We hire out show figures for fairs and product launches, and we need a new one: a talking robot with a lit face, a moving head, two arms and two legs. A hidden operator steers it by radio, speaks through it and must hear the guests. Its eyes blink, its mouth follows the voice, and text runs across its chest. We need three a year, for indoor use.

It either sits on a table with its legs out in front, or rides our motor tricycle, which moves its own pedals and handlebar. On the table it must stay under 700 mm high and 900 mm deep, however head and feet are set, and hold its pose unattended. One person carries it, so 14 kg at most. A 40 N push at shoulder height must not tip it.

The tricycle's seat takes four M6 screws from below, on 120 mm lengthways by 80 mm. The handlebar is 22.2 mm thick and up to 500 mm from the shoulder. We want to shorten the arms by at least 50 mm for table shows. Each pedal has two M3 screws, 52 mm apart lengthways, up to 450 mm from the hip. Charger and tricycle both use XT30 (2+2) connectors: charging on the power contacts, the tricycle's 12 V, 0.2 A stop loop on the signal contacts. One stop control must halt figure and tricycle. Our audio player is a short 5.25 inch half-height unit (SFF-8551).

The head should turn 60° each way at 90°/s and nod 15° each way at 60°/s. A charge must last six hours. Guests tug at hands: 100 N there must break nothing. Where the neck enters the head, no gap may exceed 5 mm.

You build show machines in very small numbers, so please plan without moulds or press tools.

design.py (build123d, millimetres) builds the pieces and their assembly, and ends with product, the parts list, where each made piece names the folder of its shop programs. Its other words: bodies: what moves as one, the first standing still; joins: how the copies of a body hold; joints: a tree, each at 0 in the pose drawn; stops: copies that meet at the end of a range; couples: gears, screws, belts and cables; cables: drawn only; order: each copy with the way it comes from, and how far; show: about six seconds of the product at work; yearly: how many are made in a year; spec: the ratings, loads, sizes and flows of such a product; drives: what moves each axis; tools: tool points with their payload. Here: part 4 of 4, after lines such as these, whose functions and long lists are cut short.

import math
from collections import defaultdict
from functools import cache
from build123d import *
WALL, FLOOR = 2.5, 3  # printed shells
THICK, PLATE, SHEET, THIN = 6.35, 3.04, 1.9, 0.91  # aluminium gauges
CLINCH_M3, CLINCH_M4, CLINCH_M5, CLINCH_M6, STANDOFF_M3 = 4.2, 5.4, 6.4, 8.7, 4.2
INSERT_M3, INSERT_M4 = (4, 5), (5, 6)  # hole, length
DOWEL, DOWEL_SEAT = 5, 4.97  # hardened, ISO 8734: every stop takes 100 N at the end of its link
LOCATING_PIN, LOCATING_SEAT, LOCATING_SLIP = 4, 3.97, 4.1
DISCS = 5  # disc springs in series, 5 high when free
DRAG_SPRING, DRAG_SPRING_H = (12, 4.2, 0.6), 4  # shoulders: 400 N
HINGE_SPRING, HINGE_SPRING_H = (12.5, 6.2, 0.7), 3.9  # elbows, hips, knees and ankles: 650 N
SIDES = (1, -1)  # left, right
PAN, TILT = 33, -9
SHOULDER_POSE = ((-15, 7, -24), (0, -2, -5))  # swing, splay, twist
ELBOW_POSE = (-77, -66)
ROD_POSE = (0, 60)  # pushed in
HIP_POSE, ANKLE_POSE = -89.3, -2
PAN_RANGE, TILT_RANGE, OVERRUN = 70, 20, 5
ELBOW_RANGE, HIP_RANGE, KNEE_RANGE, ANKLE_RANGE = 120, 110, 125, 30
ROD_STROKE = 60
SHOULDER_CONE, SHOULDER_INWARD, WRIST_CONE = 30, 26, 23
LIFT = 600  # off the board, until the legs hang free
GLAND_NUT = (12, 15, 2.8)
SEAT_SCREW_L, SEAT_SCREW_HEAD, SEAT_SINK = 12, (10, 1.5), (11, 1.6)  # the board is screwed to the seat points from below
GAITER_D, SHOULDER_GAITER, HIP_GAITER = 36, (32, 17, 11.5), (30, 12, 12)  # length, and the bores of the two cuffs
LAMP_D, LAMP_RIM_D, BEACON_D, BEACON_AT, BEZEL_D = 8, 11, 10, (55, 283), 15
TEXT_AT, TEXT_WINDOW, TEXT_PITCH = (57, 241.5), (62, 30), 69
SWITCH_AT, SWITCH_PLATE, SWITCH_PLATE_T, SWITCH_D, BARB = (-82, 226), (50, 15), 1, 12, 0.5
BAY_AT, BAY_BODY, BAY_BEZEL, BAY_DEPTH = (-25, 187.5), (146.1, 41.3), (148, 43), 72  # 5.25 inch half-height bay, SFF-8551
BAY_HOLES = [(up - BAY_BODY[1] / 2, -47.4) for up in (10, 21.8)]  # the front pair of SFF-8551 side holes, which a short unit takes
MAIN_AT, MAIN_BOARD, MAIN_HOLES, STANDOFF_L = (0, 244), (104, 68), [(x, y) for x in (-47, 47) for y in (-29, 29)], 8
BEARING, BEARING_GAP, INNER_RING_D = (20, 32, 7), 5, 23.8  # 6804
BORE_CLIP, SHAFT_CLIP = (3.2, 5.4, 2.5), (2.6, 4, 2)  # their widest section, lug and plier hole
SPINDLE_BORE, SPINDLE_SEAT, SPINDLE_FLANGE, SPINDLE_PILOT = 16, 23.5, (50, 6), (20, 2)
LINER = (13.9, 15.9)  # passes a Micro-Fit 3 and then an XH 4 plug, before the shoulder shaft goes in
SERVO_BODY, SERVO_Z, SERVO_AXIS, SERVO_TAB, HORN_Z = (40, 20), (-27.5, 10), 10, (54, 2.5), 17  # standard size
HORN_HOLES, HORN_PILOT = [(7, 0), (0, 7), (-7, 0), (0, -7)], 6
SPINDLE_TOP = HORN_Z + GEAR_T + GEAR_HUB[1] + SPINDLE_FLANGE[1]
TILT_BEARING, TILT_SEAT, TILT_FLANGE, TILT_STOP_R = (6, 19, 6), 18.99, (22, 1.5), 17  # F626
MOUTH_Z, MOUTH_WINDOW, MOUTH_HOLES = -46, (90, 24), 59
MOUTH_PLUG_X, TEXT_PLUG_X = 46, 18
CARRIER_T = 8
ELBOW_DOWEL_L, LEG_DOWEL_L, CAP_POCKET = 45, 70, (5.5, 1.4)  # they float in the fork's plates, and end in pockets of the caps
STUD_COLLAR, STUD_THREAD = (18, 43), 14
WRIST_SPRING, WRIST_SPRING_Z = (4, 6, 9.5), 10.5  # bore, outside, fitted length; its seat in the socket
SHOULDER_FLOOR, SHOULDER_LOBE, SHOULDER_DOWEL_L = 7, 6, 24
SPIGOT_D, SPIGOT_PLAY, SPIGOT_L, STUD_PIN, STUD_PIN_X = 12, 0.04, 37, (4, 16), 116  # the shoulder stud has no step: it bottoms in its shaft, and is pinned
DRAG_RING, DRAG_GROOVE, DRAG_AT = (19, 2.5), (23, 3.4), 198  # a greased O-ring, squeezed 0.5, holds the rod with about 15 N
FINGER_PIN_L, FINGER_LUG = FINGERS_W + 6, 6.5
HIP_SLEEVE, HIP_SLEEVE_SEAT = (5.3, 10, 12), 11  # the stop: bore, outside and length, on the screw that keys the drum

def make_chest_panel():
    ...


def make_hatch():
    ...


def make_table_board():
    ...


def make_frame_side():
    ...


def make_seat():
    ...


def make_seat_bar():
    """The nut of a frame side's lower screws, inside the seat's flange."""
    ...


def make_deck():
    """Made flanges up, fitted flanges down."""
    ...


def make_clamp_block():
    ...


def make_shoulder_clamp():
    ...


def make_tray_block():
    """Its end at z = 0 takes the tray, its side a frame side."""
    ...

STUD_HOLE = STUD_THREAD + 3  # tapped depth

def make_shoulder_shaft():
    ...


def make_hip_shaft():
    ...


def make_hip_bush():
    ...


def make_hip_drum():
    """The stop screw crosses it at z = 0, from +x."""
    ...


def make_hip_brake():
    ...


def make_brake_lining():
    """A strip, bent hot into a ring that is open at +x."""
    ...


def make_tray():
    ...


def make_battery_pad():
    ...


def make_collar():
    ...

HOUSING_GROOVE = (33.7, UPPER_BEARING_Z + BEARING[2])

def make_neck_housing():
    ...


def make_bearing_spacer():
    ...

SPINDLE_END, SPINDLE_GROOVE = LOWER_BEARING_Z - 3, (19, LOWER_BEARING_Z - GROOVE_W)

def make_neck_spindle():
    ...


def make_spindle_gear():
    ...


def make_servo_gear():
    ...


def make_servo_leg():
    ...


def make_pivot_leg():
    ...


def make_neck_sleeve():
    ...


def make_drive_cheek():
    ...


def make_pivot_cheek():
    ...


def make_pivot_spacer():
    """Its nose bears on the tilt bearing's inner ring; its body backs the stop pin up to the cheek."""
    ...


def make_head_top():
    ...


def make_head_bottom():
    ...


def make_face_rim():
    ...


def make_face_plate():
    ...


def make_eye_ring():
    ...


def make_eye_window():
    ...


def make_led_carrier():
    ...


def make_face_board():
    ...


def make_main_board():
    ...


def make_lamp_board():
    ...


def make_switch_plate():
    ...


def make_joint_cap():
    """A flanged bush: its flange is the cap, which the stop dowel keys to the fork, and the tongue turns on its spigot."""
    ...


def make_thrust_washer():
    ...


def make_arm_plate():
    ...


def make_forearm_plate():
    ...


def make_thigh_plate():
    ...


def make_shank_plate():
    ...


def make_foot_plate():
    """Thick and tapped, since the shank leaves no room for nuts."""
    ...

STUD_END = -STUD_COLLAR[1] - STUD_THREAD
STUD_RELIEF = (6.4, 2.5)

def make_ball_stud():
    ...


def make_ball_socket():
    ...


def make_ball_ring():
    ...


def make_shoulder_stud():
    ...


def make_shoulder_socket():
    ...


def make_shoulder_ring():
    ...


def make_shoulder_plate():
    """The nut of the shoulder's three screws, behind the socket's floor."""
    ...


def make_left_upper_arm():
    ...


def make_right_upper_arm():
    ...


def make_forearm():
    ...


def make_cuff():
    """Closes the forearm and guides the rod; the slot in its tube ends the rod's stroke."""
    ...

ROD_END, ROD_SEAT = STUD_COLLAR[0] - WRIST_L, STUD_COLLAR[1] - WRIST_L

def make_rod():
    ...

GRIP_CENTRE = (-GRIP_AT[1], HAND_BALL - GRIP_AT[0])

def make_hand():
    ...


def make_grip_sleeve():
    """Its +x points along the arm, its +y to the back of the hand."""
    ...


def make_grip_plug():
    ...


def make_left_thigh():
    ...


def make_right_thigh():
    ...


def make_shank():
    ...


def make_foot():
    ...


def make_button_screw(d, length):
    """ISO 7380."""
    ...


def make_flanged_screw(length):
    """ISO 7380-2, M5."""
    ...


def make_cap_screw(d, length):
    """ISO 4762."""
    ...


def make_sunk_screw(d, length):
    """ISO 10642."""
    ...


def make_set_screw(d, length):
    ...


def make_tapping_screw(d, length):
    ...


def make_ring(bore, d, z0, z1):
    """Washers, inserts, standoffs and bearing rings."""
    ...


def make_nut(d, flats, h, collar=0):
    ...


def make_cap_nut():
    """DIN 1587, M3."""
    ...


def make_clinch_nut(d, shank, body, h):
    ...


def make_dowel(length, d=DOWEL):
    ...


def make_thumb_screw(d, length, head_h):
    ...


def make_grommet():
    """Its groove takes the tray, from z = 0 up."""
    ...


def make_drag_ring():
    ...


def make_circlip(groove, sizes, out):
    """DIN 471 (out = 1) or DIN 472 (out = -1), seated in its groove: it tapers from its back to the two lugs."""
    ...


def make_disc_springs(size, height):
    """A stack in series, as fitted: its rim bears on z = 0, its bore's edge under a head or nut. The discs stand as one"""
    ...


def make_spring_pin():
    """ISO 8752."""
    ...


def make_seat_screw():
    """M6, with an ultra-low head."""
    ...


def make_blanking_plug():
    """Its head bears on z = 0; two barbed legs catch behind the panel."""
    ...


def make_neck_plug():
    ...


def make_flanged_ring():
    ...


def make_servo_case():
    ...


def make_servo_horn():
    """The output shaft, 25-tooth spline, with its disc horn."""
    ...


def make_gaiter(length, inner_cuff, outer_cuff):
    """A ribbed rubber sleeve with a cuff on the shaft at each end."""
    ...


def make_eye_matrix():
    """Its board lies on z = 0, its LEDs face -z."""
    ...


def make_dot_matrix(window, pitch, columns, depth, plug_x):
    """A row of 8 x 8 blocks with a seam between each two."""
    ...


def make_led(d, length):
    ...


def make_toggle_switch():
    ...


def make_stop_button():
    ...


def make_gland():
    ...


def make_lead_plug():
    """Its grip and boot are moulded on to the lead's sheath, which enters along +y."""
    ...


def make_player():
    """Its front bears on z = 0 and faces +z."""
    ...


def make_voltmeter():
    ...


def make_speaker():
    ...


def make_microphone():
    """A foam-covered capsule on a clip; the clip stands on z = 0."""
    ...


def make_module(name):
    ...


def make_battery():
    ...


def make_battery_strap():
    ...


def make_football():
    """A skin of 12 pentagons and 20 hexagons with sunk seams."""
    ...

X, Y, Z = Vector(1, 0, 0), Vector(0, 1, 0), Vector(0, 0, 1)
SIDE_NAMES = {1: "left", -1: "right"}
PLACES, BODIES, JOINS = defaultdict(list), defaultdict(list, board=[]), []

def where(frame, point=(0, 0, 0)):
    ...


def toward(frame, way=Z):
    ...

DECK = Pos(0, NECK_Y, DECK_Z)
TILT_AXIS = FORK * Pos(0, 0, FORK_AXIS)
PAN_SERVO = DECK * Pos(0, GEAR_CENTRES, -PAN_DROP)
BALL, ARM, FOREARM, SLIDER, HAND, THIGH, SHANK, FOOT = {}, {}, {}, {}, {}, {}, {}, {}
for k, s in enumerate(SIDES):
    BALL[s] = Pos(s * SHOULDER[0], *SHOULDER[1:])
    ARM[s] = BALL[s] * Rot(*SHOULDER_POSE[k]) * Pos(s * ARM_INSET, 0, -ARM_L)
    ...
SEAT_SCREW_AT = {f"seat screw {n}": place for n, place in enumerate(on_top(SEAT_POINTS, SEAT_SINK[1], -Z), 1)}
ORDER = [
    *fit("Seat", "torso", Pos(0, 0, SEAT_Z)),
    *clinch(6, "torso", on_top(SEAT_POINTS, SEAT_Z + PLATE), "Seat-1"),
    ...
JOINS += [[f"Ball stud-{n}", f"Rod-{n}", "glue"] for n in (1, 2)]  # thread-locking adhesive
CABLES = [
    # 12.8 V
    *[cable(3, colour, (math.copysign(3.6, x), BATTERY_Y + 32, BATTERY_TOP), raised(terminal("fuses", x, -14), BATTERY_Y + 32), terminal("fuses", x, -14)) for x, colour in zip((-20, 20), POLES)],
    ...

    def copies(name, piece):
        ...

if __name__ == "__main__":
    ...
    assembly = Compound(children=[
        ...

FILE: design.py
        *copies("Chest panel", make_chest_panel()),  # Chest panel
        *copies("Hatch", make_hatch()),  # Hatch
        *copies("Table board", make_table_board()),  # Table board
        *copies("Frame side", make_frame_side()),  # Frame side
        *copies("Seat", make_seat()),  # Seat
        *copies("Seat bar", make_seat_bar()),  # Seat bar
        *copies("Deck", make_deck()),  # Deck
        *copies("Clamp block", make_clamp_block()),  # Clamp block
        *copies("Shoulder clamp", make_shoulder_clamp()),  # Shoulder clamp
        *copies("Tray block", make_tray_block()),  # Tray block
        *copies("Shoulder shaft", make_shoulder_shaft()),  # Shoulder shaft
        *copies("Hip shaft", make_hip_shaft()),  # Hip shaft
        *copies("Hip bush", make_hip_bush()),  # Hip bush
        *copies("Hip drum", make_hip_drum()),  # Hip drum
        *copies("Hip brake", make_hip_brake()),  # Hip brake
        *copies("Brake lining", make_brake_lining()),  # Brake lining
        *copies("Tray", make_tray()),  # Tray
        *copies("Battery pad", make_battery_pad()),  # Battery pad
        *copies("Collar", make_collar()),  # Collar
        *copies("Neck housing", make_neck_housing()),  # Neck housing
        *copies("Bearing spacer", make_bearing_spacer()),  # Bearing spacer
        *copies("Neck spindle", make_neck_spindle()),  # Neck spindle
        *copies("Spindle gear", make_spindle_gear()),  # Spindle gear
        *copies("Servo gear", make_servo_gear()),  # Servo gear
        *copies("Servo leg", make_servo_leg()),  # Servo leg
        *copies("Pivot leg", make_pivot_leg()),  # Pivot leg
        *copies("Neck sleeve", make_neck_sleeve()),  # Neck sleeve
        *copies("Drive cheek", make_drive_cheek()),  # Drive cheek
        *copies("Pivot cheek", make_pivot_cheek()),  # Pivot cheek
        *copies("Pivot spacer", make_pivot_spacer()),  # Pivot spacer
        *copies("Head top", make_head_top()),  # Head top
        *copies("Head bottom", make_head_bottom()),  # Head bottom
        *copies("Face rim", make_face_rim()),  # Face rim
        *copies("Face plate", make_face_plate()),  # Face plate
        *copies("Eye ring", make_eye_ring()),  # Eye ring
        *copies("Eye window", make_eye_window()),  # Eye window
        *copies("LED carrier", make_led_carrier()),  # LED carrier
        *copies("Face board", make_face_board()),  # Face board
        *copies("Main board", make_main_board()),  # Main board
        *copies("Lamp board", make_lamp_board()),  # Lamp board
        *copies("Switch plate", make_switch_plate()),  # Switch plate
        *copies("Joint cap", make_joint_cap()),  # Joint cap
        *copies("Thrust washer", make_thrust_washer()),  # Thrust washer
        *copies("Arm plate", make_arm_plate()),  # Arm plate
        *copies("Forearm plate", make_forearm_plate()),  # Forearm plate
        *copies("Thigh plate", make_thigh_plate()),  # Thigh plate
        *copies("Shank plate", make_shank_plate()),  # Shank plate
        *copies("Foot plate", make_foot_plate()),  # Foot plate
        *copies("Ball stud", make_ball_stud()),  # Ball stud
        *copies("Ball socket", make_ball_socket()),  # Ball socket
        *copies("Ball ring", make_ball_ring()),  # Ball ring
        *copies("Shoulder stud", make_shoulder_stud()),  # Shoulder stud
        *copies("Shoulder socket", make_shoulder_socket()),  # Shoulder socket
        *copies("Shoulder ring", make_shoulder_ring()),  # Shoulder ring
        *copies("Shoulder plate", make_shoulder_plate()),  # Shoulder plate
        *copies("Left upper arm", make_left_upper_arm()),  # Left upper arm
        *copies("Right upper arm", make_right_upper_arm()),  # Right upper arm
        *copies("Forearm", make_forearm()),  # Forearm
        *copies("Cuff", make_cuff()),  # Cuff
        *copies("Rod", make_rod()),  # Rod
        *copies("Hand", make_hand()),  # Hand
        *copies("Grip sleeve", make_grip_sleeve()),  # Grip sleeve
        *copies("Grip plug", make_grip_plug()),  # Grip plug
        *copies("Left thigh", make_left_thigh()),  # Left thigh
        *copies("Right thigh", make_right_thigh()),  # Right thigh
        *copies("Shank", make_shank()),  # Shank
        *copies("Foot", make_foot()),  # Foot
        *copies("Sleeve screw", make_button_screw(3, 6)),  # Sleeve screw
        *copies("Flanged screw M5x10", make_flanged_screw(10)),  # Flanged screw M5x10
        *copies("Flanged screw M5x14", make_flanged_screw(14)),  # Flanged screw M5x14
        *copies("Flanged screw M5x22", make_flanged_screw(22)),  # Flanged screw M5x22
        *copies("Switch nut", make_nut(SWITCH_D, 14, 2)),  # Switch nut
        *copies("Bore circlip", make_circlip(HOUSING_GROOVE[0], BORE_CLIP, -1)),  # Bore circlip
        *copies("Spindle circlip", make_circlip(SPINDLE_GROOVE[0], SHAFT_CLIP, 1)),  # Spindle circlip
        *copies("Tilt bearing outer", make_flanged_ring()),  # Tilt bearing outer
        *copies("Tilt bearing inner", make_ring(TILT_BEARING[0], 10.2, TILT_FLANGE[1] - TILT_BEARING[2], TILT_FLANGE[1])),  # Tilt bearing inner
        *copies("Servo", make_servo_case()),  # Servo
        *copies("Servo horn", make_servo_horn()),  # Servo horn
        *copies("Shoulder gaiter", make_gaiter(*SHOULDER_GAITER)),  # Shoulder gaiter
        *copies("Hip gaiter", make_gaiter(*HIP_GAITER)),  # Hip gaiter
        *copies("Eye matrix", make_eye_matrix()),  # Eye matrix
        *copies("Mouth matrix", make_dot_matrix(MOUTH_WINDOW, 2 * MOUTH_HOLES, 32, CARRIER_T + SHEET - 0.4, MOUTH_PLUG_X)),  # Mouth matrix
        *copies("Text matrix", make_dot_matrix(TEXT_WINDOW, TEXT_PITCH, 16, WALL + 5, TEXT_PLUG_X)),  # Text matrix
        *copies("Red LED", make_led(LAMP_D, 9.5)),  # Red LED
        *copies("Yellow LED", make_led(LAMP_D, 9.5)),  # Yellow LED
        *copies("Beacon LED", make_led(BEACON_D, 12.5)),  # Beacon LED
        *copies("Main switch", make_toggle_switch()),  # Main switch
        *copies("Stop button", make_stop_button()),  # Stop button
        *copies("Lead plug", make_lead_plug()),  # Lead plug
        *copies("Neck plug", make_neck_plug()),  # Neck plug
        *copies("Blanking plug", make_blanking_plug()),  # Blanking plug
        *copies("Player", make_player()),  # Player
        *copies("Voltmeter", make_voltmeter()),  # Voltmeter
        *copies("Speaker", make_speaker()),  # Speaker
        *copies("Microphone", make_microphone()),  # Microphone
        *copies("Fuse block", make_module("fuses")),  # Fuse block
        *copies("Servo converter", make_module("servo")),  # Servo converter
        *copies("LED converter", make_module("led")),  # LED converter
        *copies("Amplifier", make_module("amplifier")),  # Amplifier
        *copies("Voice receiver", make_module("speech")),  # Voice receiver
        *copies("Control receiver", make_module("receiver")),  # Control receiver
        *copies("Return transmitter", make_module("transmitter")),  # Return transmitter
        *copies("Battery", make_battery()),  # Battery
        *copies("Battery strap", make_battery_strap()),  # Battery strap
        *copies("Football", make_football()),  # Football
        *copies("Screw M3x6", make_button_screw(3, 6)),  # Screw M3x6
        *copies("Screw M3x8", make_button_screw(3, 8)),  # Screw M3x8
        *copies("Screw M3x16", make_button_screw(3, 16)),  # Screw M3x16
        *copies("Screw M4x8", make_button_screw(4, 8)),  # Screw M4x8
        *copies("Screw M4x10", make_button_screw(4, 10)),  # Screw M4x10
        *copies("Screw M4x12", make_button_screw(4, 12)),  # Screw M4x12
        *copies("Screw M4x20", make_button_screw(4, 20)),  # Screw M4x20
        *copies("Elbow bolt", make_button_screw(6, 70)),  # Elbow bolt
        *copies("Leg bolt", make_button_screw(6, 90)),  # Leg bolt
        *copies("Tilt pivot screw", make_cap_screw(6, 30)),  # Tilt pivot screw
        *copies("Pinch screw", make_cap_screw(5, 25)),  # Pinch screw
        *copies("Neck screw", make_cap_screw(4, 8)),  # Neck screw
        *copies("Socket screw", make_cap_screw(3, 25)),  # Socket screw
        *copies("Shoulder screw", make_cap_screw(4, 35)),  # Shoulder screw
        *copies("Hip drag screw", make_cap_screw(6, 35)),  # Hip drag screw
        *copies("Key screw", make_cap_screw(4, 25)),  # Key screw
        *copies("Shoulder key screw", make_cap_screw(4, 30)),  # Shoulder key screw
        *copies("Hip stop screw", make_cap_screw(5, 35)),  # Hip stop screw
        *copies("Hip stop sleeve", make_ring(*HIP_SLEEVE[:2], 0, HIP_SLEEVE[2])),  # Hip stop sleeve
        *copies("Drag spring", make_disc_springs(DRAG_SPRING, DRAG_SPRING_H)),  # Drag spring
        *copies("Hinge spring", make_disc_springs(HINGE_SPRING, HINGE_SPRING_H)),  # Hinge spring
        *copies("Wrist spring", make_ring(*WRIST_SPRING[:2], 0, WRIST_SPRING[2])),  # Wrist spring
        *copies("Rod stop screw", make_cap_screw(4, 12)),  # Rod stop screw
        *copies("Seat screw", make_seat_screw()),  # Seat screw
        *copies("Grip screw", make_thumb_screw(3, 20, 2.5)),  # Grip screw
        *copies("Pelvis screw", make_sunk_screw(4, 10)),  # Pelvis screw
        *copies("Plug set screw", make_set_screw(3, 4)),  # Plug set screw
        *copies("Tapping screw 2.2", make_tapping_screw(2.2, 6.5)),  # Tapping screw 2.2
        *copies("Tapping screw 2.9", make_tapping_screw(2.9, 9.5)),  # Tapping screw 2.9
        *copies("Face screw", make_tapping_screw(2.2, 6.5)),  # Face screw
        *copies("Collar screw", make_tapping_screw(2.9, 19)),  # Collar screw
        *copies("Drag ring", make_drag_ring()),  # Drag ring
        *copies("Cable liner", make_ring(*LINER, SPINDLE_END, SPINDLE_TOP + SPINDLE_PILOT[1] + 1)),  # Cable liner
        *copies("Washer M6", make_ring(6.4, 12, 0, 1.6)),  # Washer M6
        *copies("Locknut", make_nut(6, 10, 5.2, 1.8)),  # Locknut
        *copies("Grip jam nut", make_nut(3, 5.5, 1.5)),  # Grip jam nut
        *copies("Finger pin", make_set_screw(3, FINGER_PIN_L)),  # Finger pin
        *copies("Finger nut", make_cap_nut()),  # Finger nut
        *copies("Stop button nut", make_nut(16, 24, 8)),  # Stop button nut
        *copies("Gland nut", make_nut(*GLAND_NUT)),  # Gland nut
        *copies("Gland", make_gland()),  # Gland
        *copies("Grommet", make_grommet()),  # Grommet
        *copies("Clinch nut M3", make_clinch_nut(3, CLINCH_M3, 6.3, 1.5)),  # Clinch nut M3
        *copies("Clinch nut M4", make_clinch_nut(4, CLINCH_M4, 7.9, 2)),  # Clinch nut M4
        *copies("Clinch nut M5", make_clinch_nut(5, CLINCH_M5, 8.7, 2)),  # Clinch nut M5
        *copies("Clinch nut M6", make_clinch_nut(6, CLINCH_M6, 11, 4)),  # Clinch nut M6
        *copies("Standoff", make_ring(3, STANDOFF_M3, 0, STANDOFF_L)),  # Standoff
        *copies("Insert M3", make_ring(3, INSERT_M3[0], -INSERT_M3[1], 0)),  # Insert M3
        *copies("Insert M4", make_ring(4, INSERT_M4[0], -INSERT_M4[1], 0)),  # Insert M4
        *copies("Elbow stop dowel", make_dowel(ELBOW_DOWEL_L)),  # Elbow stop dowel
        *copies("Leg stop dowel", make_dowel(LEG_DOWEL_L)),  # Leg stop dowel
        *copies("Stop post", make_dowel(28)),  # Stop post
        *copies("Cross pin", make_dowel(20)),  # Cross pin
        *copies("Tilt stop pin", make_dowel(24)),  # Tilt stop pin
        *copies("Shoulder dowel", make_dowel(SHOULDER_DOWEL_L, LOCATING_PIN)),  # Shoulder dowel
        *copies("Stud pin", make_spring_pin()),  # Stud pin
        *copies("Neck bearing outer", make_ring(INNER_RING_D + 0.1, BEARING[1], 0, BEARING[2])),  # Neck bearing outer
        *copies("Neck bearing inner", make_ring(BEARING[0], INNER_RING_D, 0, BEARING[2])),  # Neck bearing inner
    ])


# ================================================================ product
BLUE, BLACK, BLACK_PLASTIC = "#0a6fd2 paint", "black paint", "black plastic"
BRIGHT, DARK, BLUE_ANODISED, STAINLESS = "aluminium", "#1c1c1e anodised", "#0a6fd2 anodised", "stainless steel"
PA12, ACETAL, AL_SHEET, AL_BAR, AL_HARD = "PA12", "acetal (POM)", "aluminium 5052-H32", "aluminium 6061-T6", "aluminium 7075-T6"
SERVO_NAME = "programmable standard servo, 180 degrees, with potentiometer, metal gears and disc horn, 7.4 V 3.9 N m"
TILT_BEARING_NAME = "flanged ball bearing F626-2RS"


def made(name, material, finish, **more):
    return {name: {"folder": name.lower().replace(" ", "_"), "material": material, "finish": finish, **more}}


def unit(name, finish, material, grams, **more):
    return {"bought": name, "finish": finish, "material": material, "grams": grams, **more}


def thread(male, d, pitch, z0, z1, spot=(0, 0)):
    return {"male": male, "d": d, "pitch": pitch, "from": [*spot, z0], "to": [*spot, z1]}


def flanged_screw(length):
    return unit(f"flanged button head screw M5x{length}", STAINLESS, STAINLESS, round(1.2 + 0.13 * length, 1), threads=[thread(True, 5, 0.8, 0, -length)])


def dowel(length):
    return unit(f"hardened dowel pin ISO 8734 {DOWEL} m6 x {length}", "steel", "bearing steel 100Cr6", round(0.154 * length, 1))


def disc_springs(size, grams):
    return unit(f"disc springs DIN 2093 {' x '.join(map(str, size))}, {DISCS} in series, free length 5", "zinc steel", "spring steel", grams)


def joint(name, kind, on, moves, frame, axis, span=None, **more):
    return {"name": name, "type": kind, "on": on, "moves": moves, "at": frame.position, "axis": toward(frame, axis), **({"range": span} if span else {}), **more}


SHOULDER_SQUARE, WRIST_SQUARE = ((0, -25), (2, -5)), ((-3, -14), (23, -4))  # tilt and lean that set a socket square on its stud
SWING_POSE = (16, 0)
UNSCREWED = {name: 360 * SEAT_SCREW_L for name in SEAT_SCREW_AT}
OFF_BOARD = {**UNSCREWED, "lift off": LIFT}


def raised_arm(k, s, out=10, forward=58):
    """Untwisted, a little out, and swung forward clear of the leg."""
    name, (tilt, lean) = f"{SIDE_NAMES[s]} shoulder", SHOULDER_SQUARE[k]
    return {f"{name}.tilt": tilt - s * out, f"{name}.lean": lean, f"{name}.turn": forward - SWING_POSE[k]}


def limb_joints(k, s):
    """The balls turn all round, and tilt until the stud lies on its ring or the rod on its hand.
    Inward an arm meets the torso first: at 26 degrees when it points forward, at 11 when it hangs."""
    n, raised_up = SIDE_NAMES[s], {**OFF_BOARD, **raised_arm(k, s)}
    (tilt, lean), (wrist_tilt, wrist_lean) = SHOULDER_SQUARE[k], WRIST_SQUARE[k]
    shoulder = {"tilt": [tilt - SHOULDER_CONE, tilt + SHOULDER_CONE], "lean": sorted((lean - s * SHOULDER_CONE, lean + s * SHOULDER_INWARD)), "turn": [-180, 180]}
    wrist = {"tilt": [wrist_tilt - WRIST_CONE, wrist_tilt + WRIST_CONE], "lean": [wrist_lean - WRIST_CONE, wrist_lean + WRIST_CONE], "turn": [-180, 180]}
    return [
        joint(f"{n} shoulder", "ball", "torso", f"{n} upper arm", BALL[s] * Rot(*SHOULDER_POSE[k]), -X, shoulder, after={**OFF_BOARD, "neck pan": -PAN, **raised_arm(k, s, 4, 90)},
              holds_by=[f"Shoulder socket-{k + 1}", f"Shoulder stud-{k + 1}"]),
        joint(f"{n} elbow", "hinge", f"{n} upper arm", f"{n} forearm", ARM[s], -X, [ELBOW_POSE[k], ELBOW_RANGE + ELBOW_POSE[k]], after=raised_up,
              holds_by=[f"Thrust washer-{9 + 2 * k}", f"Arm plate-{2 * k + 1}"]),
        joint(f"{n} reach", "slide", f"{n} forearm", f"{n} rod", SLIDER[s], Z, [-ROD_POSE[k], ROD_STROKE - ROD_POSE[k]], after=raised_up,
              holds_by=[f"Drag ring-{k + 1}", f"Rod-{k + 1}"]),
        joint(f"{n} wrist", "ball", f"{n} rod", f"{n} hand", HAND[s], Z, wrist, after={**raised_up, f"{n} wrist.tilt": wrist_tilt, f"{n} wrist.lean": wrist_lean},
              holds_by=[f"Ball socket-{k + 1}", f"Ball stud-{k + 1}"]),
        joint(f"{n} hip", "hinge", "torso", f"{n} thigh", THIGH[s], -X, [HIP_POSE, HIP_RANGE + HIP_POSE], after=raised_up,
              holds_by=[f"Brake lining-{k + 1}", f"Hip drum-{k + 1}"]),
        joint(f"{n} knee", "hinge", f"{n} thigh", f"{n} shank", SHANK[s], X, [0, KNEE_RANGE], after=OFF_BOARD,
              holds_by=[f"Thrust washer-{3 + 4 * k}", f"Thigh plate-{2 * k + 1}"]),
        joint(f"{n} ankle", "hinge", f"{n} shank", f"{n} foot", FOOT[s], X, [-ANKLE_RANGE - ANKLE_POSE, ANKLE_RANGE - ANKLE_POSE], after=OFF_BOARD,
              holds_by=[f"Thrust washer-{1 + 4 * k}", f"Foot plate-{2 * k + 1}"]),
    ]


def limb_stops(k, s):
    ends = {
        "elbow": [f"Elbow stop dowel-{k + 1}", f"Forearm plate-{2 * k + 1}"],
        "reach": [f"Rod stop screw-{k + 1}", f"Cuff-{k + 1}"],
        "hip": [f"Hip stop sleeve-{k + 1}", f"{SIDE_NAMES[s].capitalize()} thigh-1"],
        "knee": [f"Leg stop dowel-{2 * k + 2}", f"Shank plate-{2 * k + 1}"],
        "ankle": [f"Leg stop dowel-{2 * k + 1}", f"Shank plate-{2 * k + 1}"],
    }
    return [{"joint": j["name"], "at": end, "between": ends[key]} for j in limb_joints(k, s) if (key := j["name"].split()[1]) in ends for end in j["range"]]


def pedal(side, up):
    return {f"{side} hip": 20 * up, f"{side} knee": 38 * up, f"{side} ankle": -18 * up}


product = {
    "name": "Talking show robot",
    "yearly": 3,
    "pieces": {
        **made("Torso", "PETG", BLUE),
        **made("Pelvis", PA12, BLUE),
        **made("Chest panel", PA12, BLUE),
        **made("Hatch", AL_SHEET, BLUE),
        **made("Table board", AL_SHEET, BLACK),
        **made("Frame side", AL_SHEET, BRIGHT),
        **made("Seat", AL_SHEET, BRIGHT),
        **made("Seat bar", AL_BAR, BRIGHT),
        **made("Deck", AL_SHEET, BRIGHT),
        **made("Clamp block", AL_BAR, BRIGHT),
        **made("Shoulder clamp", AL_BAR, BRIGHT),
        **made("Tray block", AL_BAR, BRIGHT),
        **made("Shoulder shaft", AL_HARD, BRIGHT),
        **made("Hip shaft", AL_HARD, BRIGHT),
        **made("Hip bush", ACETAL, BLACK_PLASTIC),
        **made("Hip drum", AL_HARD, DARK),
        **made("Hip brake", AL_BAR, BRIGHT),
        **made("Brake lining", ACETAL, BLACK_PLASTIC, flexible=True),
        **made("Tray", AL_SHEET, BRIGHT),
        **made("Battery pad", "foam", "black rubber"),
        **made("Collar", PA12, BLUE),
        **made("Neck housing", AL_BAR, BRIGHT),
        **made("Bearing spacer", AL_BAR, BRIGHT),
        **made("Neck spindle", AL_BAR, BRIGHT),
        **made("Spindle gear", "brass C360", "brass"),
        **made("Servo gear", AL_HARD, BRIGHT),
        **made("Servo leg", AL_SHEET, BLACK),
        **made("Pivot leg", AL_SHEET, BLACK),
        **made("Neck sleeve", PA12, BLACK),
        **made("Drive cheek", AL_SHEET, BRIGHT),
        **made("Pivot cheek", AL_SHEET, BRIGHT),
        **made("Pivot spacer", AL_BAR, BRIGHT),
        **made("Head top", PA12, BLUE),
        **made("Head bottom", PA12, BLUE),
        **made("Face rim", PA12, BLACK),
        **made("Face plate", AL_SHEET, BLUE),
        **made("Eye ring", ACETAL, BLACK_PLASTIC),
        **made("Eye window", "acrylic", "frosted"),  # diffusing sheet: each cell lights as an even square
        **made("LED carrier", PA12, BLACK),
        **made("Face board", "FR4", "green plastic"),
        **made("Main board", "FR4", "green plastic"),
        **made("Lamp board", "FR4", "green plastic"),
        **made("Switch plate", "ABS", BLACK_PLASTIC),
        **made("Joint cap", ACETAL, BLACK_PLASTIC),
        **made("Thrust washer", ACETAL, BLACK_PLASTIC, flexible=True),
        **made("Arm plate", AL_SHEET, BLUE_ANODISED),
        **made("Forearm plate", AL_SHEET, BRIGHT),
        **made("Thigh plate", AL_SHEET, BLUE_ANODISED),
        **made("Shank plate", AL_SHEET, BRIGHT),
        **made("Foot plate", AL_SHEET, BRIGHT),
        **made("Ball stud", "alloy steel 42CrMo4", "nickel", threads=[thread(True, 8, 1.25, -STUD_COLLAR[1] - STUD_RELIEF[1], STUD_END)]),  # bar bought quenched and tempered
        **made("Ball socket", ACETAL, BLACK_PLASTIC),
        **made("Ball ring", AL_HARD, DARK),
        **made("Shoulder stud", "alloy steel 42CrMo4", "nickel"),  # bar bought quenched and tempered
        **made("Shoulder socket", ACETAL, BLACK_PLASTIC),
        **made("Shoulder ring", AL_HARD, DARK),
        **made("Shoulder plate", AL_SHEET, BRIGHT),
        **made("Left upper arm", PA12, BLUE),
        **made("Right upper arm", PA12, BLUE),
        **made("Forearm", PA12, BLUE),
        **made("Cuff", PA12, BLUE),
        **made("Rod", AL_BAR, DARK, threads=[thread(False, 8, 1.25, ROD_SEAT, ROD_SEAT + STUD_HOLE)]),
        **made("Hand", PA12, BLUE),
        **made("Grip sleeve", AL_BAR, DARK),
        **made("Grip plug", ACETAL, BLACK_PLASTIC),
        **made("Left thigh", PA12, BLUE),
        **made("Right thigh", PA12, BLUE),
        **made("Shank", PA12, BLUE),
        **made("Foot", PA12, BLUE),
        "Sleeve screw": {"bought": "ISO7380 M3x6", "finish": "blackened steel"},
        "Flanged screw M5x10": flanged_screw(10),
        "Flanged screw M5x14": flanged_screw(14),
        "Flanged screw M5x22": flanged_screw(22),
        "Switch nut": unit("panel nut M12x0.75", "chrome", "brass", 1, threads=[thread(False, SWITCH_D, 0.75, 0, 2)]),
        "Bore circlip": unit("circlip DIN 472 32 x 1.2", "blackened steel", "spring steel", 2, flexible=True),
        "Spindle circlip": unit("circlip DIN 471 20 x 1.2", "blackened steel", "spring steel", 1, flexible=True),
        "Tilt bearing outer": unit(TILT_BEARING_NAME, "steel", "steel", 7),
        "Tilt bearing inner": unit(TILT_BEARING_NAME, "steel", "steel", 2),
        "Servo": unit(SERVO_NAME, BLACK_PLASTIC, "aluminium", 68),
        "Servo horn": unit(SERVO_NAME, BRIGHT, "aluminium", 6, threads=[thread(False, 3, 0.5, HORN_Z, HORN_Z - 4, p) for p in HORN_HOLES]),
        "Shoulder gaiter": unit("ribbed shaft gaiter 17 / 11.5 x 36 x 32", "black rubber", "rubber", 14),
        "Hip gaiter": unit("ribbed shaft gaiter 12 x 36 x 30", "black rubber", "rubber", 13),
        "Eye matrix": unit("white LED matrix 8 x 8, addressable, 5 V 3 W", "white plastic", "FR4", 25),
        "Mouth matrix": unit("red LED matrix 32 x 8 with driver, 5 V 2 W", "#e8323c plastic", "FR4", 32),
        "Text matrix": unit("red LED matrix 16 x 8 with driver, 5 V 1 W", "#c4604c plastic", "FR4", 24),
        "Red LED": unit("LED 8 mm red, 2 V 20 mA", "#c82020 plastic", "epoxy", 1),
        "Yellow LED": unit("LED 8 mm yellow, 2 V 20 mA", "#c8c050 plastic", "epoxy", 1),
        "Beacon LED": unit("LED 10 mm orange-red, 2 V 20 mA", "#ff5a28 plastic", "epoxy", 1),
        "Main switch": unit("two-pole toggle switch 12 V DC 15 A", "chrome", "brass", 20, threads=[thread(True, SWITCH_D, 0.75, 0, 9)]),
        "Stop button": unit("latching stop button 16 mm, two normally closed contacts, 12 V DC 5 A", "red plastic", "PA6", 16, threads=[thread(True, 16, 1, 0, -13)]),
        "Lead plug": unit("keyed plug XT30 (2+2), female, moulded on a sheathed 4-core lead, for charger and tricycle stop loop, 12 V 15 A", BLACK_PLASTIC, "PA6", 7),
        "Neck plug": unit("keyed in-line plug and socket, Micro-Fit 3.0, 3-way, 5 A", BLACK_PLASTIC, "PA6", 3),
        "Blanking plug": unit("snap-in blanking plug for a 12 mm hole", BLACK_PLASTIC, "PA6", 0.5),

        "Player": unit("memory-card audio player with line input, short 5.25 inch case, 12 V 2 W", BLACK_PLASTIC, "ABS", 240,
                       threads=[{"male": False, "d": 3, "pitch": 0.5, "from": [s * BAY_BODY[0] / 2, *p], "to": [s * (BAY_BODY[0] / 2 - 7), *p]} for s in SIDES for p in BAY_HOLES]),
        "Voice receiver": unit("UHF audio receiver with stub aerial and line output, 12 V 1 W", BLACK_PLASTIC, "ABS", 18),
        "Voltmeter": unit("panel voltmeter, red LED digits, 12 V 0.2 W", "#3a0c10 plastic", "ABS", 14),
        "Speaker": unit("loudspeaker 64 mm, 8 ohm 8 W", BLACK_PLASTIC, "steel", 160),
        "Microphone": unit("clip microphone with foam windscreen", BLACK_PLASTIC, "ABS", 6, threads=[thread(False, 3, 0.5, 0, 6, (0, 2))]),
        "Fuse block": unit("fuse block with switch loop, minus bus and two feed-through terminals, 12 V, main fuse 10 A and 5 blade fuses 1 to 5 A", BLACK_PLASTIC, "PA6", 70),
        "Servo converter": unit("step-down converter 12 V to 7.4 V 8 A", BRIGHT, "aluminium", 50),
        "LED converter": unit("step-down converter 12 V to 5 V 5 A", BRIGHT, "aluminium", 45),
        "Amplifier": unit("class D amplifier with supply filter, 12 V 8 W", BLACK_PLASTIC, "ABS", 30),
        "Control receiver": unit("2.4 GHz control receiver with fail-safe, 5 V 0.2 W", BLACK_PLASTIC, "ABS", 12),
        "Return transmitter": unit("UHF microphone transmitter, 12 V 0.4 W", BLACK_PLASTIC, "ABS", 16),
        "Battery": unit("LiFePO4 battery 12.8 V 6 Ah with protection board, thermistor and keyed XT60 socket", BLACK_PLASTIC, "ABS", 750),
        "Battery strap": unit("hook-and-loop strap 20 mm", BLACK_PLASTIC, "fabric", 8),
        "Cable liner": unit(f"nylon tube {LINER[1]} x {LINER[0]}", "white plastic", "PA6", 3),
        "Grommet": unit("open cable grommet for a 32 mm hole", "black rubber", "rubber", 3),
        "Football": unit("soft football, size 3", "white plastic", "PVC", 260, prop=True),
        "Screw M3x6": {"bought": "ISO7380 M3x6", "finish": STAINLESS},
        "Screw M3x8": {"bought": "ISO7380 M3x8"},
        "Screw M3x16": {"bought": "ISO7380 M3x16", "finish": STAINLESS},
        "Screw M4x8": {"bought": "ISO7380 M4x8", "finish": STAINLESS},
        "Screw M4x10": {"bought": "ISO7380 M4x10"},
        "Screw M4x12": {"bought": "ISO7380 M4x12"},
        "Screw M4x20": {"bought": "ISO7380 M4x20", "finish": STAINLESS},
        "Elbow bolt": {"bought": "ISO7380 M6x70", "finish": STAINLESS},
        "Leg bolt": unit("long button head screw M6x90", STAINLESS, STAINLESS, 21, threads=[thread(True, 6, 1, 0, -90)]),
        "Tilt pivot screw": {"bought": "ISO4762 M6x30"},
        "Pinch screw": {"bought": "ISO4762 M5x25"},
        "Neck screw": {"bought": "ISO4762 M4x8"},
        "Socket screw": {"bought": "ISO4762 M3x25"},
        "Shoulder screw": {"bought": "ISO4762 M4x35", "finish": "blackened steel"},
        "Hip drag screw": {"bought": "ISO4762 M6x35"},
        "Key screw": {"bought": "ISO4762 M4x25"},
        "Shoulder key screw": {"bought": "ISO4762 M4x30"},
        "Hip stop screw": {"bought": "ISO4762 M5x35"},
        "Hip stop sleeve": unit("spacer sleeve {} x {} x {}".format(*HIP_SLEEVE), "zinc steel", "steel", 5.3),
        "Drag spring": disc_springs(DRAG_SPRING, 2.3),
        "Hinge spring": disc_springs(HINGE_SPRING, 2.5),
        "Wrist spring": unit("compression spring DIN 2098 1 x 5 x 12, ground ends, free length 12, 14.8 N/mm", "steel", "spring steel", 0.7),
        "Rod stop screw": {"bought": "ISO4762 M4x12"},
        "Seat screw": unit(f"ultra-low head socket screw M6x{SEAT_SCREW_L}", STAINLESS, STAINLESS, 3, threads=[thread(True, 6, 1, 0, -SEAT_SCREW_L)]),
        "Grip screw": unit("knurled thumb screw DIN 653 M3x20", STAINLESS, STAINLESS, 3, threads=[thread(True, 3, 0.5, 0, -20)]),
        "Pelvis screw": {"bought": "ISO10642 M4x10"},
        "Plug set screw": {"bought": "ISO4026 M3x4"},
        "Tapping screw 2.2": {"bought": "TAPPING 2.2x6.5"},
        "Tapping screw 2.9": {"bought": "TAPPING 2.9x9.5"},
        "Face screw": {"bought": "TAPPING 2.2x6.5", "finish": STAINLESS},
        "Collar screw": {"bought": "TAPPING 2.9x19"},
        "Drag ring": {"bought": "ORING {}x{}".format(*DRAG_RING)},
        "Washer M6": {"bought": "ISO7089 M6"},
        "Locknut": {"bought": "ISO7040 M6"},
        "Grip jam nut": {"bought": "ISO4035 M3", "finish": STAINLESS},
        "Finger pin": {"bought": f"ROD M3x{FINGER_PIN_L}", "finish": STAINLESS},
        "Finger nut": {"bought": "DIN1587 M3", "finish": STAINLESS},
        "Stop button nut": {"bought": "ISO4035 M16x1"},
        "Gland nut": unit("locknut M12x1.5 for cable glands", "nickel", "brass", 2, threads=[thread(False, GLAND_NUT[0], 1.5, 0, GLAND_NUT[2])]),
        "Gland": {"bought": "GLAND M12"},
        **{f"Clinch nut M{size}": {"bought": f"CLINCH M{size}"} for size in (3, 4, 5, 6)},
        "Standoff": {"bought": "STANDOFF M3x8"},
        "Insert M3": {"bought": "INSERT M3x5"},
        "Insert M4": {"bought": "INSERT M4x6"},
        "Elbow stop dowel": dowel(ELBOW_DOWEL_L),
        "Leg stop dowel": dowel(LEG_DOWEL_L),
        "Stop post": dowel(28),
        "Cross pin": dowel(20),
        "Tilt stop pin": dowel(24),
        "Shoulder dowel": {"bought": f"ISO2338 {LOCATING_PIN}x{SHOULDER_DOWEL_L}"},
        "Stud pin": unit("slotted spring pin ISO 8752 {} x {}".format(*STUD_PIN), "blackened steel", "spring steel", 1),
        "Neck bearing outer": {"bought": "BEARING 6804"},
        "Neck bearing inner": {"bought": "BEARING 6804"},
    },
    "bodies": dict(BODIES),
    "joins": JOINS,
    "joints": [
        *[joint(name, "screw", "torso", name, place, Z, [0, UNSCREWED[name]], pitch=1, comes_out=True, lifted=True) for name, place in SEAT_SCREW_AT.items()],
        joint("lift off", "slide", "board", "torso", Location(), Z, [0, LIFT], after=UNSCREWED, lifts_off=True, comes_out=True),
        joint("neck pan", "hinge", "torso", "neck", DECK, Z, [-PAN_RANGE - PAN, PAN_RANGE - PAN]),
        joint("pan pinion", "hinge", "torso", "pan pinion", PAN_SERVO, Z),
        joint("neck tilt", "hinge", "neck", "head", TILT_AXIS, X, [-TILT_RANGE - TILT, TILT_RANGE - TILT]),
        *limb_joints(0, 1),
        *limb_joints(1, -1),
    ],
    "couples": [{"follows": "pan pinion", "drive": "neck pan", "ratio": -1, "between": ["Servo gear-1", "Spindle gear-1"]}],
    "drives": [
        {"joint": "neck pan", "by": ["Servo-1", "Servo horn-1"], "rated": 1, "peak": 2, "speed": 120},  # this servo's torque limit is set to half
        {"joint": "neck tilt", "by": ["Servo-2", "Servo horn-2"], "rated": 1.3, "peak": 3.9, "speed": 90},
    ],
    "stops": limb_stops(0, 1) + limb_stops(1, -1),
    "tools": [{"on": f"Hand-{k + 1}", "at": where(HAND[s], (0, *GRIP_CENTRE)), "payload_kg": 0.1} for k, s in enumerate(SIDES)],  # the hands only ride on a handlebar
    # Supply rails
    #   12.8 V, 10 A: battery > main fuse > main switch > branch fuses: 5 A servo converter, 3 A LED converter, 3 A player and
    #     amplifier, 1 A voice radios and voltmeter. The charger joins ahead of the switch, through 5 A and the lead's two power contacts.
    #   Stop loop, 12 V 0.2 A from the tricycle, which has its own battery and takes only the lead's two signal contacts: its drive relay
    #     is fed through the second poles of stop button and main switch. Either of them, or pulling the plug, stops vehicle and legs.
    #     In the lead the two power cores lie between the loop's cores, which end on the fuse block's feed-through terminals.
    #   7.4 V, 8 A: fuse block > stop button > servo converter > main board J6 (XT30) > pan servo (J2, VH 3) and, by the neck plug,
    #     tilt servo (J1, Micro-Fit 3), 3.5 A each at stall, which is 4.5 A in the stop button. Face and voice stay on when it is pressed.
    #   5 V, 5 A: LED converter > main board J7 (VH 2) > controller, receiver (J8), text matrix (J9), lamp board (J4) and, up the
    #     spindle's bore, face board (J3) > eye matrices and mouth matrix.
    # Signals: each servo reads its own potentiometer; the operator's voice, pitched at the transmitter, goes from the voice
    #   receiver to the player's line input; the player's line output goes to the amplifier and to J5, where it
    #   moves the mouth; the microphone goes to the transmitter. The limbs have no drives: the tricycle or a hand moves them.
    "cables": CABLES,
    "order": ORDER,
    "show": [
        {"light": True, "seconds": 0.4},
        {"move": {"neck pan": -PAN, "neck tilt": 12, "left shoulder.lean": -25, "left shoulder.turn": 3, "right elbow": 20, "right shoulder.tilt": 10}, "seconds": 0.8},
        {"move": {"neck pan": -85, "neck tilt": -8, **raised_arm(0, 1), **raised_arm(1, -1), "left elbow": -35, "right elbow": 45, "right reach": -ROD_STROKE}, "seconds": 1.2},
        {"move": {"neck pan": -PAN, "neck tilt": 22, "right elbow": 0, "right wrist.turn": 40, "left wrist.turn": -40, **pedal("left", 1)}, "seconds": 0.9},
        {"move": {"neck pan": 25, "neck tilt": 0, "right elbow": 45, "left elbow": -20, "right wrist.turn": -40, **pedal("left", 0), **pedal("right", 1)}, "seconds": 0.9},
        {"move": {"neck pan": -PAN, "neck tilt": 15, "right elbow": 0, "left elbow": -50, "left wrist.turn": 0, **pedal("left", 1), **pedal("right", 0)}, "seconds": 0.9},
        {"move": {"neck pan": 0, "neck tilt": 0, "right elbow": 40, "right wrist.turn": 0, **pedal("left", 0)}, "seconds": 0.9},
    ],
    "spec": {
        "grams": 9200 + 1150,
        "size": [None, None, 590],
        "volts": 12.8,
        "run_hours": 6,
    },
}
